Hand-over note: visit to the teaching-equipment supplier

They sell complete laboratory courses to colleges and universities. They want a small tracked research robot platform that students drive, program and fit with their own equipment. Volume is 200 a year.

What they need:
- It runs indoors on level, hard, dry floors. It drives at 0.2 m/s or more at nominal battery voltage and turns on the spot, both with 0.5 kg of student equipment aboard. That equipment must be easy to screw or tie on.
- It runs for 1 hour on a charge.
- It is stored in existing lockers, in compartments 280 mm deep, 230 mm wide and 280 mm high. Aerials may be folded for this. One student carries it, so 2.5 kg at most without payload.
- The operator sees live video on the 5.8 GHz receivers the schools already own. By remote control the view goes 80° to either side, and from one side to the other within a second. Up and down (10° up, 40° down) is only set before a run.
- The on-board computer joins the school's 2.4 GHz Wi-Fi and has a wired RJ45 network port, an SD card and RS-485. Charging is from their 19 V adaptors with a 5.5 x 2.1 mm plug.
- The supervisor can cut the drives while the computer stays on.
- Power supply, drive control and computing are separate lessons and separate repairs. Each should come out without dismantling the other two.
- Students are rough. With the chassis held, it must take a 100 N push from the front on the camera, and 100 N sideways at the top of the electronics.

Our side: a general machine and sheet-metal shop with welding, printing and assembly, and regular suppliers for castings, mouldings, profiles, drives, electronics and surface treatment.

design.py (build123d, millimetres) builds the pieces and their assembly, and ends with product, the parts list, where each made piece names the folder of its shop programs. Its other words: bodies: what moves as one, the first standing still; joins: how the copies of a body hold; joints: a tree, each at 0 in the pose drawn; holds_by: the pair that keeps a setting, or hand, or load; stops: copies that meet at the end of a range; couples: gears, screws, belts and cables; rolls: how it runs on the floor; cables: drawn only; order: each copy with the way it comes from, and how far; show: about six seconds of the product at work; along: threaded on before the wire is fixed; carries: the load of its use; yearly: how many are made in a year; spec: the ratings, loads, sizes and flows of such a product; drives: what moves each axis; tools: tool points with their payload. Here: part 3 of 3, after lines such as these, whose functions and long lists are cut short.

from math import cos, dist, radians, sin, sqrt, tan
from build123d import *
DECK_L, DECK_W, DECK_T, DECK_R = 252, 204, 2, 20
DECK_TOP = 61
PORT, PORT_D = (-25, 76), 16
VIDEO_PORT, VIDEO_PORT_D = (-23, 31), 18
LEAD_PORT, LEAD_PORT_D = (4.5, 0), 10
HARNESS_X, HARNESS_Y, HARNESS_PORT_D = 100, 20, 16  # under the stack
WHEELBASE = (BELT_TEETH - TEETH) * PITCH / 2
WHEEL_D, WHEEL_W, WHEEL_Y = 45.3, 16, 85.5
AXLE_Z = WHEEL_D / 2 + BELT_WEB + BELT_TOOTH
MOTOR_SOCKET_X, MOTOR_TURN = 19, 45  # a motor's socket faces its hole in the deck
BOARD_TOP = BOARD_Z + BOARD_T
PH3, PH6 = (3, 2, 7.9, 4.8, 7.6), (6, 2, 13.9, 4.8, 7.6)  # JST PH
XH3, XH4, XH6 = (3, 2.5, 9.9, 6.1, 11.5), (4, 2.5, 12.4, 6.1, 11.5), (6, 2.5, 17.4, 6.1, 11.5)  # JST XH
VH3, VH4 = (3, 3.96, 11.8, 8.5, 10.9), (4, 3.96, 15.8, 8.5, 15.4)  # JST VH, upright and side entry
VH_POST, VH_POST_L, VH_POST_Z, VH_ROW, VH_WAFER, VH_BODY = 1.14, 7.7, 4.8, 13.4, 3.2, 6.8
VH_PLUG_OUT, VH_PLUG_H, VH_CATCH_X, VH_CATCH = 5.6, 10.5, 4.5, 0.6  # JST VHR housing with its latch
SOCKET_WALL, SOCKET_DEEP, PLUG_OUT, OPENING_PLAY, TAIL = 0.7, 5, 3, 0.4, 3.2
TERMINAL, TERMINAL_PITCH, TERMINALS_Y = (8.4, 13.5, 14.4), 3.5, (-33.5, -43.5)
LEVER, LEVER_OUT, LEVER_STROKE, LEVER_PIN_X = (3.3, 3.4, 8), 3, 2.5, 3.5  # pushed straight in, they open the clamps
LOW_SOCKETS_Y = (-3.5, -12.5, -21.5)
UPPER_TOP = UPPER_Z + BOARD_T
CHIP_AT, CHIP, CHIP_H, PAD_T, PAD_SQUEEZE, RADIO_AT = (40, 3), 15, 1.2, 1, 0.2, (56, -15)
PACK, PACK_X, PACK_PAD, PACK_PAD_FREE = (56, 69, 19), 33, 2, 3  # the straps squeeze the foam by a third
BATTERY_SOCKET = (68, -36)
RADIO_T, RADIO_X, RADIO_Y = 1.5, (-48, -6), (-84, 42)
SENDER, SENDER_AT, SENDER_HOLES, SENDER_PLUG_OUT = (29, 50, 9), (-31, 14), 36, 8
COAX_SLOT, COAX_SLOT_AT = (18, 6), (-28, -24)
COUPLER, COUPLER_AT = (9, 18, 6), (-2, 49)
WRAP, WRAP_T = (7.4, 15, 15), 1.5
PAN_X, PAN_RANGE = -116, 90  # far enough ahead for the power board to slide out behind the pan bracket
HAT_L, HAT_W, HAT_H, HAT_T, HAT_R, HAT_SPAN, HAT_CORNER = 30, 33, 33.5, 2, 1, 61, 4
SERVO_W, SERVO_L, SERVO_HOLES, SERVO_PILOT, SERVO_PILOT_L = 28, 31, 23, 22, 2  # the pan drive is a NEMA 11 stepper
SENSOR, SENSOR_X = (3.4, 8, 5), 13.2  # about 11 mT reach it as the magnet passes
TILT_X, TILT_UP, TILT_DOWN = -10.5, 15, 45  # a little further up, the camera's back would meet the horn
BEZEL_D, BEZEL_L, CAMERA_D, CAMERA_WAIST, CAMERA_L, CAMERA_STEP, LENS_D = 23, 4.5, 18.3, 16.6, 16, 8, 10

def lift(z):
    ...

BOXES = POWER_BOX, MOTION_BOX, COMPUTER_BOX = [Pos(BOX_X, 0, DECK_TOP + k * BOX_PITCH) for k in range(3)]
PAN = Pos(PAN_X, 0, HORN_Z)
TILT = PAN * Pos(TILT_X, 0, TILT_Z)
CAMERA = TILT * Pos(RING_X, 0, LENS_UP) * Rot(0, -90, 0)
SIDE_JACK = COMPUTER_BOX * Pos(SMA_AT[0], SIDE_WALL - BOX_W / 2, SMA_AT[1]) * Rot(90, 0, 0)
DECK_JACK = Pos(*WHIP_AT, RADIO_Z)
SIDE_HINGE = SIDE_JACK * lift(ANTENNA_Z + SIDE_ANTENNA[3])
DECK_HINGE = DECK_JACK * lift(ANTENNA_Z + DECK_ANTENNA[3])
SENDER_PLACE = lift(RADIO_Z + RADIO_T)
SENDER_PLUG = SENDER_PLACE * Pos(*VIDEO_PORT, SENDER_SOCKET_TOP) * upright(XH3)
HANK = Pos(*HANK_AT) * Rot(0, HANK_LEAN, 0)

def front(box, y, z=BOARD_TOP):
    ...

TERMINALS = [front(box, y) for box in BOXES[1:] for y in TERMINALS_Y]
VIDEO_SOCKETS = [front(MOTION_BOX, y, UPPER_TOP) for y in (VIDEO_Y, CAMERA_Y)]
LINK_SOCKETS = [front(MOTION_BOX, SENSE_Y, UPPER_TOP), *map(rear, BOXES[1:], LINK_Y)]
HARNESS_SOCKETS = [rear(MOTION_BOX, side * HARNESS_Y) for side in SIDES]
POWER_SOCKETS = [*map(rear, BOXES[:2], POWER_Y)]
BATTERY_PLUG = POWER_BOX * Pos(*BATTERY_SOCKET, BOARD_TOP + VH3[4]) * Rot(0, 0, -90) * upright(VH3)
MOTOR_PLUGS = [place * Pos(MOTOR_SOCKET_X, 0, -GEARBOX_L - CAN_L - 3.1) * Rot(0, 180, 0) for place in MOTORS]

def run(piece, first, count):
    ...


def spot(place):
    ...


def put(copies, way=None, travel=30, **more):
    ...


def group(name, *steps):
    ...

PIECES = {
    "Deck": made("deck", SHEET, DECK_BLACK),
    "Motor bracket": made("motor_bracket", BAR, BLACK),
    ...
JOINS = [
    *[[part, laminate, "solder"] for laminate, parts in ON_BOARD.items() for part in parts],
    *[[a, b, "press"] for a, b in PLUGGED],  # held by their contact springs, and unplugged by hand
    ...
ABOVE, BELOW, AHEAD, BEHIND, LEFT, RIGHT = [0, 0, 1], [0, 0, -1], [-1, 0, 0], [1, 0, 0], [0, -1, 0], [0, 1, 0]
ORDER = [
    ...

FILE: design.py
    put(run("Motor plug", 1, 2), [cos(radians(MOTOR_TURN)), 0, sin(radians(MOTOR_TURN))], 10), put([*run("Power plug", 1, 2), *run("Harness plug", 1, 2), *run("Link plug", 2, 2)], BEHIND),
    *[step for k, name in enumerate(("Power", "Motion", "Computer")) for step in (put(f"{name} rear panel-1", BEHIND), put(run("Panel screw", 8 * k + 5, 4), BEHIND))],
    group("pan unit", put("Pan bracket-1"), put(["Pan servo-1", "Pan servo shaft-1"], BELOW, 50), put(run("Servo screw", 1, 4), ABOVE), put("Centre sensor-1", ABOVE)),
    put("@pan unit", ABOVE, 50), put(run("Foot screw", 1, 4), ABOVE), put(run("Lock nut", 5, 4), BELOW, 60),
    group("tilt pin", put("Tilt screw-1"), put("Wave washer-1", RIGHT), put("Friction ring-1", RIGHT), put("Camera holder-1", RIGHT), put("Friction ring-2", RIGHT)),  # stacked on the screw
    group("camera head", put("Horn-1"), put("Magnet-1", BELOW), put("@tilt pin", LEFT), put("Tilt nut-1", RIGHT)),
    put("@camera head", ABOVE), put("Horn set screw-1", RIGHT, 15), put("Camera O-ring-1", AHEAD), put(["Camera-1", "Camera lens-1", "Camera clip-1"], AHEAD),
    put(["Side antenna base-1", "Side antenna blade-1"], LEFT), put(["Deck antenna base-1", "Deck antenna blade-1"], ABOVE),
    put([*run("Video plug", 1, 2), "Link plug-1", "Low plug-1"], AHEAD, 15), put("Transmitter plug-1", ABOVE),
    put("Cable wrap-1", in_place="tied"),
]


def via(at, way, frame=lift(DECK_TOP), body="chassis"):
    """A point of a cable and its heading there, both given in a frame: the deck's top, if no other."""
    heading = (frame * Pos(*way)).position - frame.position
    return [body, spot(frame * Pos(*at)), [round(v, 3) for v in heading.normalized()]]


def leaves(place, kind, across=0, out=PLUG_OUT):
    return via((-out, across, kind[3] / 2), AHEAD, place)


def enters(place, kind, across=0, out=PLUG_OUT):
    return via((-out, across, kind[3] / 2), BEHIND, place)


def tied(x, y, way):
    """One strand of the hank, through the wrap."""
    return [via((x, y, z), way, HANK) for z in (0, WRAP[2])[::way[2]]]


def lead(d, finish, *points):
    return {"d": d, "finish": finish, "through": list(points)}


def post(place, kind, k, way):
    """Where the wire of a VH plug's contact k meets the housing."""
    return via((-VH_PLUG_OUT, (k - (kind[0] - 1) / 2) * kind[1], VH_POST_Z), way, place)


def jumper(d, finish, start, end, bend):
    """Up the well, from one box's plug to the next one's."""
    low, high = Vector(start[1]), Vector(end[1])
    way = (high - low).normalized()
    return lead(d, finish, start, *[via(at + Vector(bend, 0, 0), way, lift(0)) for at in (low + way * bend, high - way * bend)], end)


def harness(socket_place, motor_plug):
    """Down the well, through the power board's notch and the deck's grommet, to a motor."""
    start, bend = leaves(socket_place, XH6), 12.5
    x, y, z = start[1]
    return lead(4, SHEATH, start, via((x + bend, y, z - DECK_TOP - bend), BELOW), via((HARNESS_X + 3, y, 0), BELOW), via((HARNESS_X + 3, y, -10), BELOW), enters(motor_plug, PH6))


SHEATH, RED, YELLOW = "black rubber", "#d8383c plastic", "#e0c030 plastic"
SERVO_BACK = PAN_X + SERVO_W / 2
CAMERA_LEAD = lead(2.2, SHEATH, via((0, 0, -CAMERA_L - 2), BELOW, CAMERA, "camera"), via((-17, 10, 65.5), (1, 0.1, 0.55)), via((-0.5, 1, 74.5), (0.1, -1, 0)), via((-9, -10, 64), (-0.6, 0, -1)),
                   *tied(0, -6, BELOW), via((0, -8, -10), BELOW, HANK), via((0, 0, -18), RIGHT, HANK), via((0, 8, -10), ABOVE, HANK), *tied(0, 6, ABOVE), enters(VIDEO_SOCKETS[1], XH3))
SERVO_LEADS = [  # one for each coil
    lead(3.2, SHEATH, via((SERVO_BACK, -6, 7), (1, 0, -0.1)), via((-36, -8, 4), BEHIND), *tied(-1.8, -2, ABOVE), enters(LINK_SOCKETS[0], XH4, -XH4[1])),
    lead(2.5, SHEATH, via((SERVO_BACK, 4, 18), (1, 0, -0.35)), via((-50, 4, 10), BEHIND), *tied(-1.8, 2, ABOVE), enters(LINK_SOCKETS[0], XH4, XH4[1])),
]
CENTRE_LEAD = lead(2, SHEATH, via((PAN_X + SENSOR_X, SENSOR[1] / 2, HAT_H + SENSOR[2] / 2), (0.3, 1, 0.2)), via((-62, 38, 31), (0.6, 0.8, -0.4)), via((PORT[0] - 4, PORT[1], 0), (0.4, 0.3, -1)),
                   via((-15, 76, -13), (1, -0.3, 0)), via((LEAD_PORT[0], 50, -17), LEFT), via((LEAD_PORT[0], 12, -16), LEFT), via((LEAD_PORT[0], -1.9, -DECK_T - 1), ABOVE), via((LEAD_PORT[0], -1.9, 1), ABOVE),
                   via((-7, -5, 11), (-1, -0.2, 0.7)), *tied(1.8, -2, ABOVE), via((-3, -14, 52), (1, -1, 0.35)), enters(front(MOTION_BOX, LOW_SOCKETS_Y[-1]), PH3))
COUPLER_Z = -DECK_T - COUPLER[2] / 2
VIDEO_LEAD = lead(2.4, SHEATH, leaves(VIDEO_SOCKETS[0], XH3), *tied(1.8, 2, BELOW), via((-6, -1, 13), (1, 0.1, -0.7)), via((LEAD_PORT[0], 1.2, -DECK_T / 2), BELOW), via((LEAD_PORT[0] - 1, 12, -12.5), RIGHT),
                  via((COUPLER_AT[0], COUPLER_AT[1] - COUPLER[1] / 2, COUPLER_Z), RIGHT))
VIDEO_WIRES = [lead(1.5, colour, via((COUPLER_AT[0] + k * XH3[1], COUPLER_AT[1] + COUPLER[1] / 2, COUPLER_Z), RIGHT), via((-13, 72 + 1.6 * k, -9), AHEAD), via((-22, 72.5 + 1.6 * k, 0), ABOVE),
                    via((VIDEO_PORT[0] + 1.6 * k, 48, 18.5 + 0.5 * k), LEFT), enters(SENDER_PLUG, XH3, -k * XH3[1], SENDER_PLUG_OUT)) for k, colour in ((-1, YELLOW), (0, SHEATH), (1, RED))]
AERIAL_LEADS = [
    lead(1.8, "#b08860 plastic", via((COAX_SLOT_AT[0], SENDER_AT[1] - SENDER[1] / 2, 3.5), LEFT, SENDER_PLACE), via((*COAX_SLOT_AT, -RADIO_T / 2), (0, -1, -0.7), SENDER_PLACE),
         via((COAX_SLOT_AT[0], -40, -RADIO_T - 4.5), LEFT, SENDER_PLACE), via((0, 10, -4.5), LEFT, DECK_JACK)),
    # Its spare loop lets the computer's tray come out far enough to unplug it
    lead(1.1, SHEATH, via((10, 0, -4.5), BEHIND, SIDE_JACK), *[via((x, y, UPPER_TOP + 3), way, COMPUTER_BOX) for x, y, way in ((72, -47.5, BEHIND), (79, -41, RIGHT), (72, -35, AHEAD), (32, -42, AHEAD), (25, -36, RIGHT), (32, -30, BEHIND), (48, -30, BEHIND))],
         via((RADIO_AT[0], RADIO_AT[1] - 6, UPPER_TOP + 1.2), RIGHT, COMPUTER_BOX)),
]
BATTERY_WIRES = [lead(1.5, colour, via((PACK_X + 25.2, 2 * k - 2, BOARD_TOP + PACK_PAD + 16.2), (1, -1, 0.7), POWER_BOX), via((BATTERY_SOCKET[0] - 3 + 2 * k, -22, 34), (0.15, -1, 0), POWER_BOX),
                      post(BATTERY_PLUG, VH3, 2 - k, BEHIND)) for k, colour in enumerate((RED, SHEATH, YELLOW))]
POWER_WIRES = [jumper(1.8, colour, post(POWER_SOCKETS[0], VH4, k, AHEAD), post(POWER_SOCKETS[1], VH4, k, BEHIND), 8) for k, colour in enumerate((YELLOW, SHEATH, SHEATH, RED))]
CABLES = [
    CAMERA_LEAD, *SERVO_LEADS, CENTRE_LEAD, VIDEO_LEAD, *VIDEO_WIRES,
    # In the boxes, in their well and under the deck
    *AERIAL_LEADS, *BATTERY_WIRES, *POWER_WIRES, jumper(4, SHEATH, leaves(LINK_SOCKETS[1], XH4), enters(LINK_SOCKETS[2], XH4), 12.5), *map(harness, HARNESS_SOCKETS, MOTOR_PLUGS),
]

WHEELS = (("left", 1, -1), ("right", 2, 1))
BELT_Y = WHEEL_Y + WHEEL_W / 2

product = {
    "name": "Tracked research robot",
    "yearly": 200,
    "pieces": PIECES,
    "bodies": {
        "chassis": ["Deck-1"],
        **{f"{name} drive wheel": [f"Drive wheel-{n}", f"Gearmotor shaft-{n}", f"Drive hub-{n}", f"Wheel screw-{n}", *run("Hub set screw", 2 * n - 1, 2), *run("Wheel flange", 2 * n - 1, 2)] for name, n, _ in WHEELS},
        **{f"{name} idler wheel": [f"Idler wheel-{n}", *run("Bearing outer ring", 2 * n - 1, 2), *run("Wheel flange", 2 * n + 3, 2)] for name, n, _ in WHEELS},
        "horn": ["Horn-1", "Pan servo shaft-1", "Horn set screw-1", "Magnet-1", "Tilt screw-1", "Tilt nut-1", "Wave washer-1", *run("Friction ring", 1, 2)],
        "camera": ["Camera holder-1", "Camera-1", "Camera lens-1", "Camera clip-1", "Camera O-ring-1"],
        "side antenna": ["Side antenna blade-1"],
        "deck antenna": ["Deck antenna blade-1"],
        **{f"terminal {n}": [f"Terminal levers-{n}"] for n in range(1, len(TERMINALS) + 1)},
    },
    "joins": JOINS,
    "joints": [
        *[{"name": f"{name} {kind}", "type": "hinge", "on": "chassis", "moves": f"{name} {kind} wheel", "at": [end * WHEELBASE / 2, side * BELT_Y, AXLE_Z], "axis": [0, -1, 0]}
          for name, _, side in WHEELS for kind, end in (("drive", 1), ("idler", -1))],
        {"name": "pan", "type": "hinge", "on": "chassis", "moves": "horn", "at": spot(PAN), "axis": [0, 0, 1], "range": [-PAN_RANGE, PAN_RANGE]},
        {"name": "tilt", "type": "hinge", "on": "horn", "moves": "camera", "at": spot(TILT), "axis": [0, 1, 0], "range": [-TILT_DOWN, TILT_UP], "holds_by": ["Friction ring-1", "Camera holder-1"]},
        {"name": "side antenna", "type": "hinge", "on": "chassis", "moves": "side antenna", "at": spot(SIDE_HINGE), "axis": [1, 0, 0], "range": [0, 90], "holds_by": ["Side antenna base-1", "Side antenna blade-1"]},
        {"name": "deck antenna", "type": "hinge", "on": "chassis", "moves": "deck antenna", "at": spot(DECK_HINGE), "axis": [1, 0, 0], "range": [0, 90], "holds_by": ["Deck antenna base-1", "Deck antenna blade-1"]},
        *[{"name": f"terminal {n}", "type": "slide", "on": "chassis", "moves": f"terminal {n}", "at": spot(at * lift(TERMINAL[1] - LEVER[1] / 2)), "axis": BEHIND, "range": [0, LEVER_STROKE],
           "holds_by": [f"Terminal block-{n}", f"Terminal levers-{n}"]} for n, at in enumerate(TERMINALS, 1)],
    ],
    "stops": [
        *[{"joint": "tilt", "at": angle, "between": ["Camera holder-1", "Horn-1"]} for angle in (-TILT_DOWN, TILT_UP)],
        *[{"joint": f"{name.lower()} antenna", "at": angle, "between": [f"{name} antenna base-1", f"{name} antenna blade-1"]} for name in ("Side", "Deck") for angle in (0, 90)],
        *[{"joint": f"terminal {n}", "at": end, "between": [f"Terminal block-{n}", f"Terminal levers-{n}"]} for n in range(1, len(TERMINALS) + 1) for end in (0, LEVER_STROKE)],
    ],
    "couples": [{"follows": f"{name} idler", "drive": f"{name} drive", "between": [f"Idler wheel-{n}", f"Drive wheel-{n}"], "belt": f"Track belt-{n}"} for name, n, _ in WHEELS],
    # The wheels run on the belts' lower runs, which lie still on the floor while the belts go round
    "rolls": {"along": [-1, 0, 0], "wheels": [[f"{name} {kind}", f"{kind.capitalize()} wheel-{n}"] for name, n, _ in WHEELS for kind in ("drive", "idler")]},
    # Track motors at 12 V; the peak is that of their drivers' 1.8 A limit. Turning on the spot with the payload asks 0.26 N m of each.
    # The stepper turns the horn directly; its torques are those at 50 rpm and 0.66 A, and the camera's lead asks about 0.01 N m.
    "drives": [
        *[{"joint": f"{name} drive", "by": [f"Gearmotor-{n}", f"Gearmotor shaft-{n}"], "rated": 0.27, "peak": 0.85, "speed": 618, "brake": False} for name, n, _ in WHEELS],
        {"joint": "pan", "by": ["Pan servo-1", "Pan servo shaft-1"], "rated": 0.04, "peak": 0.05, "speed": 300, "brake": False},
    ],
    "tools": [{"on": "Deck-1", "at": [-55, 0, DECK_TOP], "payload_kg": 0.5}],
    "carries": [{"on": ["Deck-1"], "newtons": 5}],

    # Rails. VSW: 11.1 V from the 3S pack, through the 7 A fuse and the main switch. VM: VSW through the motor stop switch, 4.2 A at most.
    #   Both go to the motion board by the power jumper (4 x 20 AWG, two of them ground).
    #   Computer 5 V, 1.5 A: a converter on VSW on the motion board, by the link jumper, which also carries the serial line.
    #   Logic 5 V, 1 A: a second converter on VSW. Video 5 V, 0.3 A: from logic 5 V, fused on the head board.
    #   Charge: a 19 V adaptor on the jack, through a 2 A fuse and a diode to the power board's charger: 12.6 V, 1 A, with a 5 hour timer,
    #   and only while the pack's thermistor, on the battery plug's third wire, reads 0 to 40 C.
    # Track motors: a DRV8871 each on VM, which chops at 1.8 A by itself, and a 0.75 A resettable fuse in one motor wire, which opens
    #   within seconds of a jam; with their encoders by the two six-core harnesses.
    # Pan stepper: a TMC2226 on VM, 0.66 A a coil; through the head board's four-way socket and the motor's two leads.
    # Centre sensor, by which the pan finds its zero: its lead to a low socket of the motion board.
    # Camera: its lead to the head board. Transmitter: the video lead, the coupler and three wires.
    # Motor stop switch: on the power board. It cuts VM and so all three drives; the controller reads that, and the computer stays on.
    "cables": CABLES,
    "order": ORDER,
    "show": [
        {"move": {"roll": 250}, "seconds": 1.5},
        {"move": {"pan": 80}, "seconds": 0.8},
        {"move": {"pan": -80}, "seconds": 1.2},
        {"move": {"pan": 0, "tilt": -30}, "seconds": 0.8},
        {"move": {"roll": 0, "tilt": 0}, "seconds": 1.7},
    ],
    "spec": {
        "grams": 2200, "volts": 11.1, "watts": 24, "run_hours": 1,
        "loads": [  # a hand's push on the camera and on the stack, and the motors' peak
            {"on": "Camera holder-1", "newtons": 100, "way": BEHIND, "at": spot(CAMERA)},
            {"on": "Top case-1", "newtons": 100, "way": RIGHT},
            *[{"joint": f"{name} drive", "newton_metres": 0.85} for name, _, _ in WHEELS],
        ],
    },
}
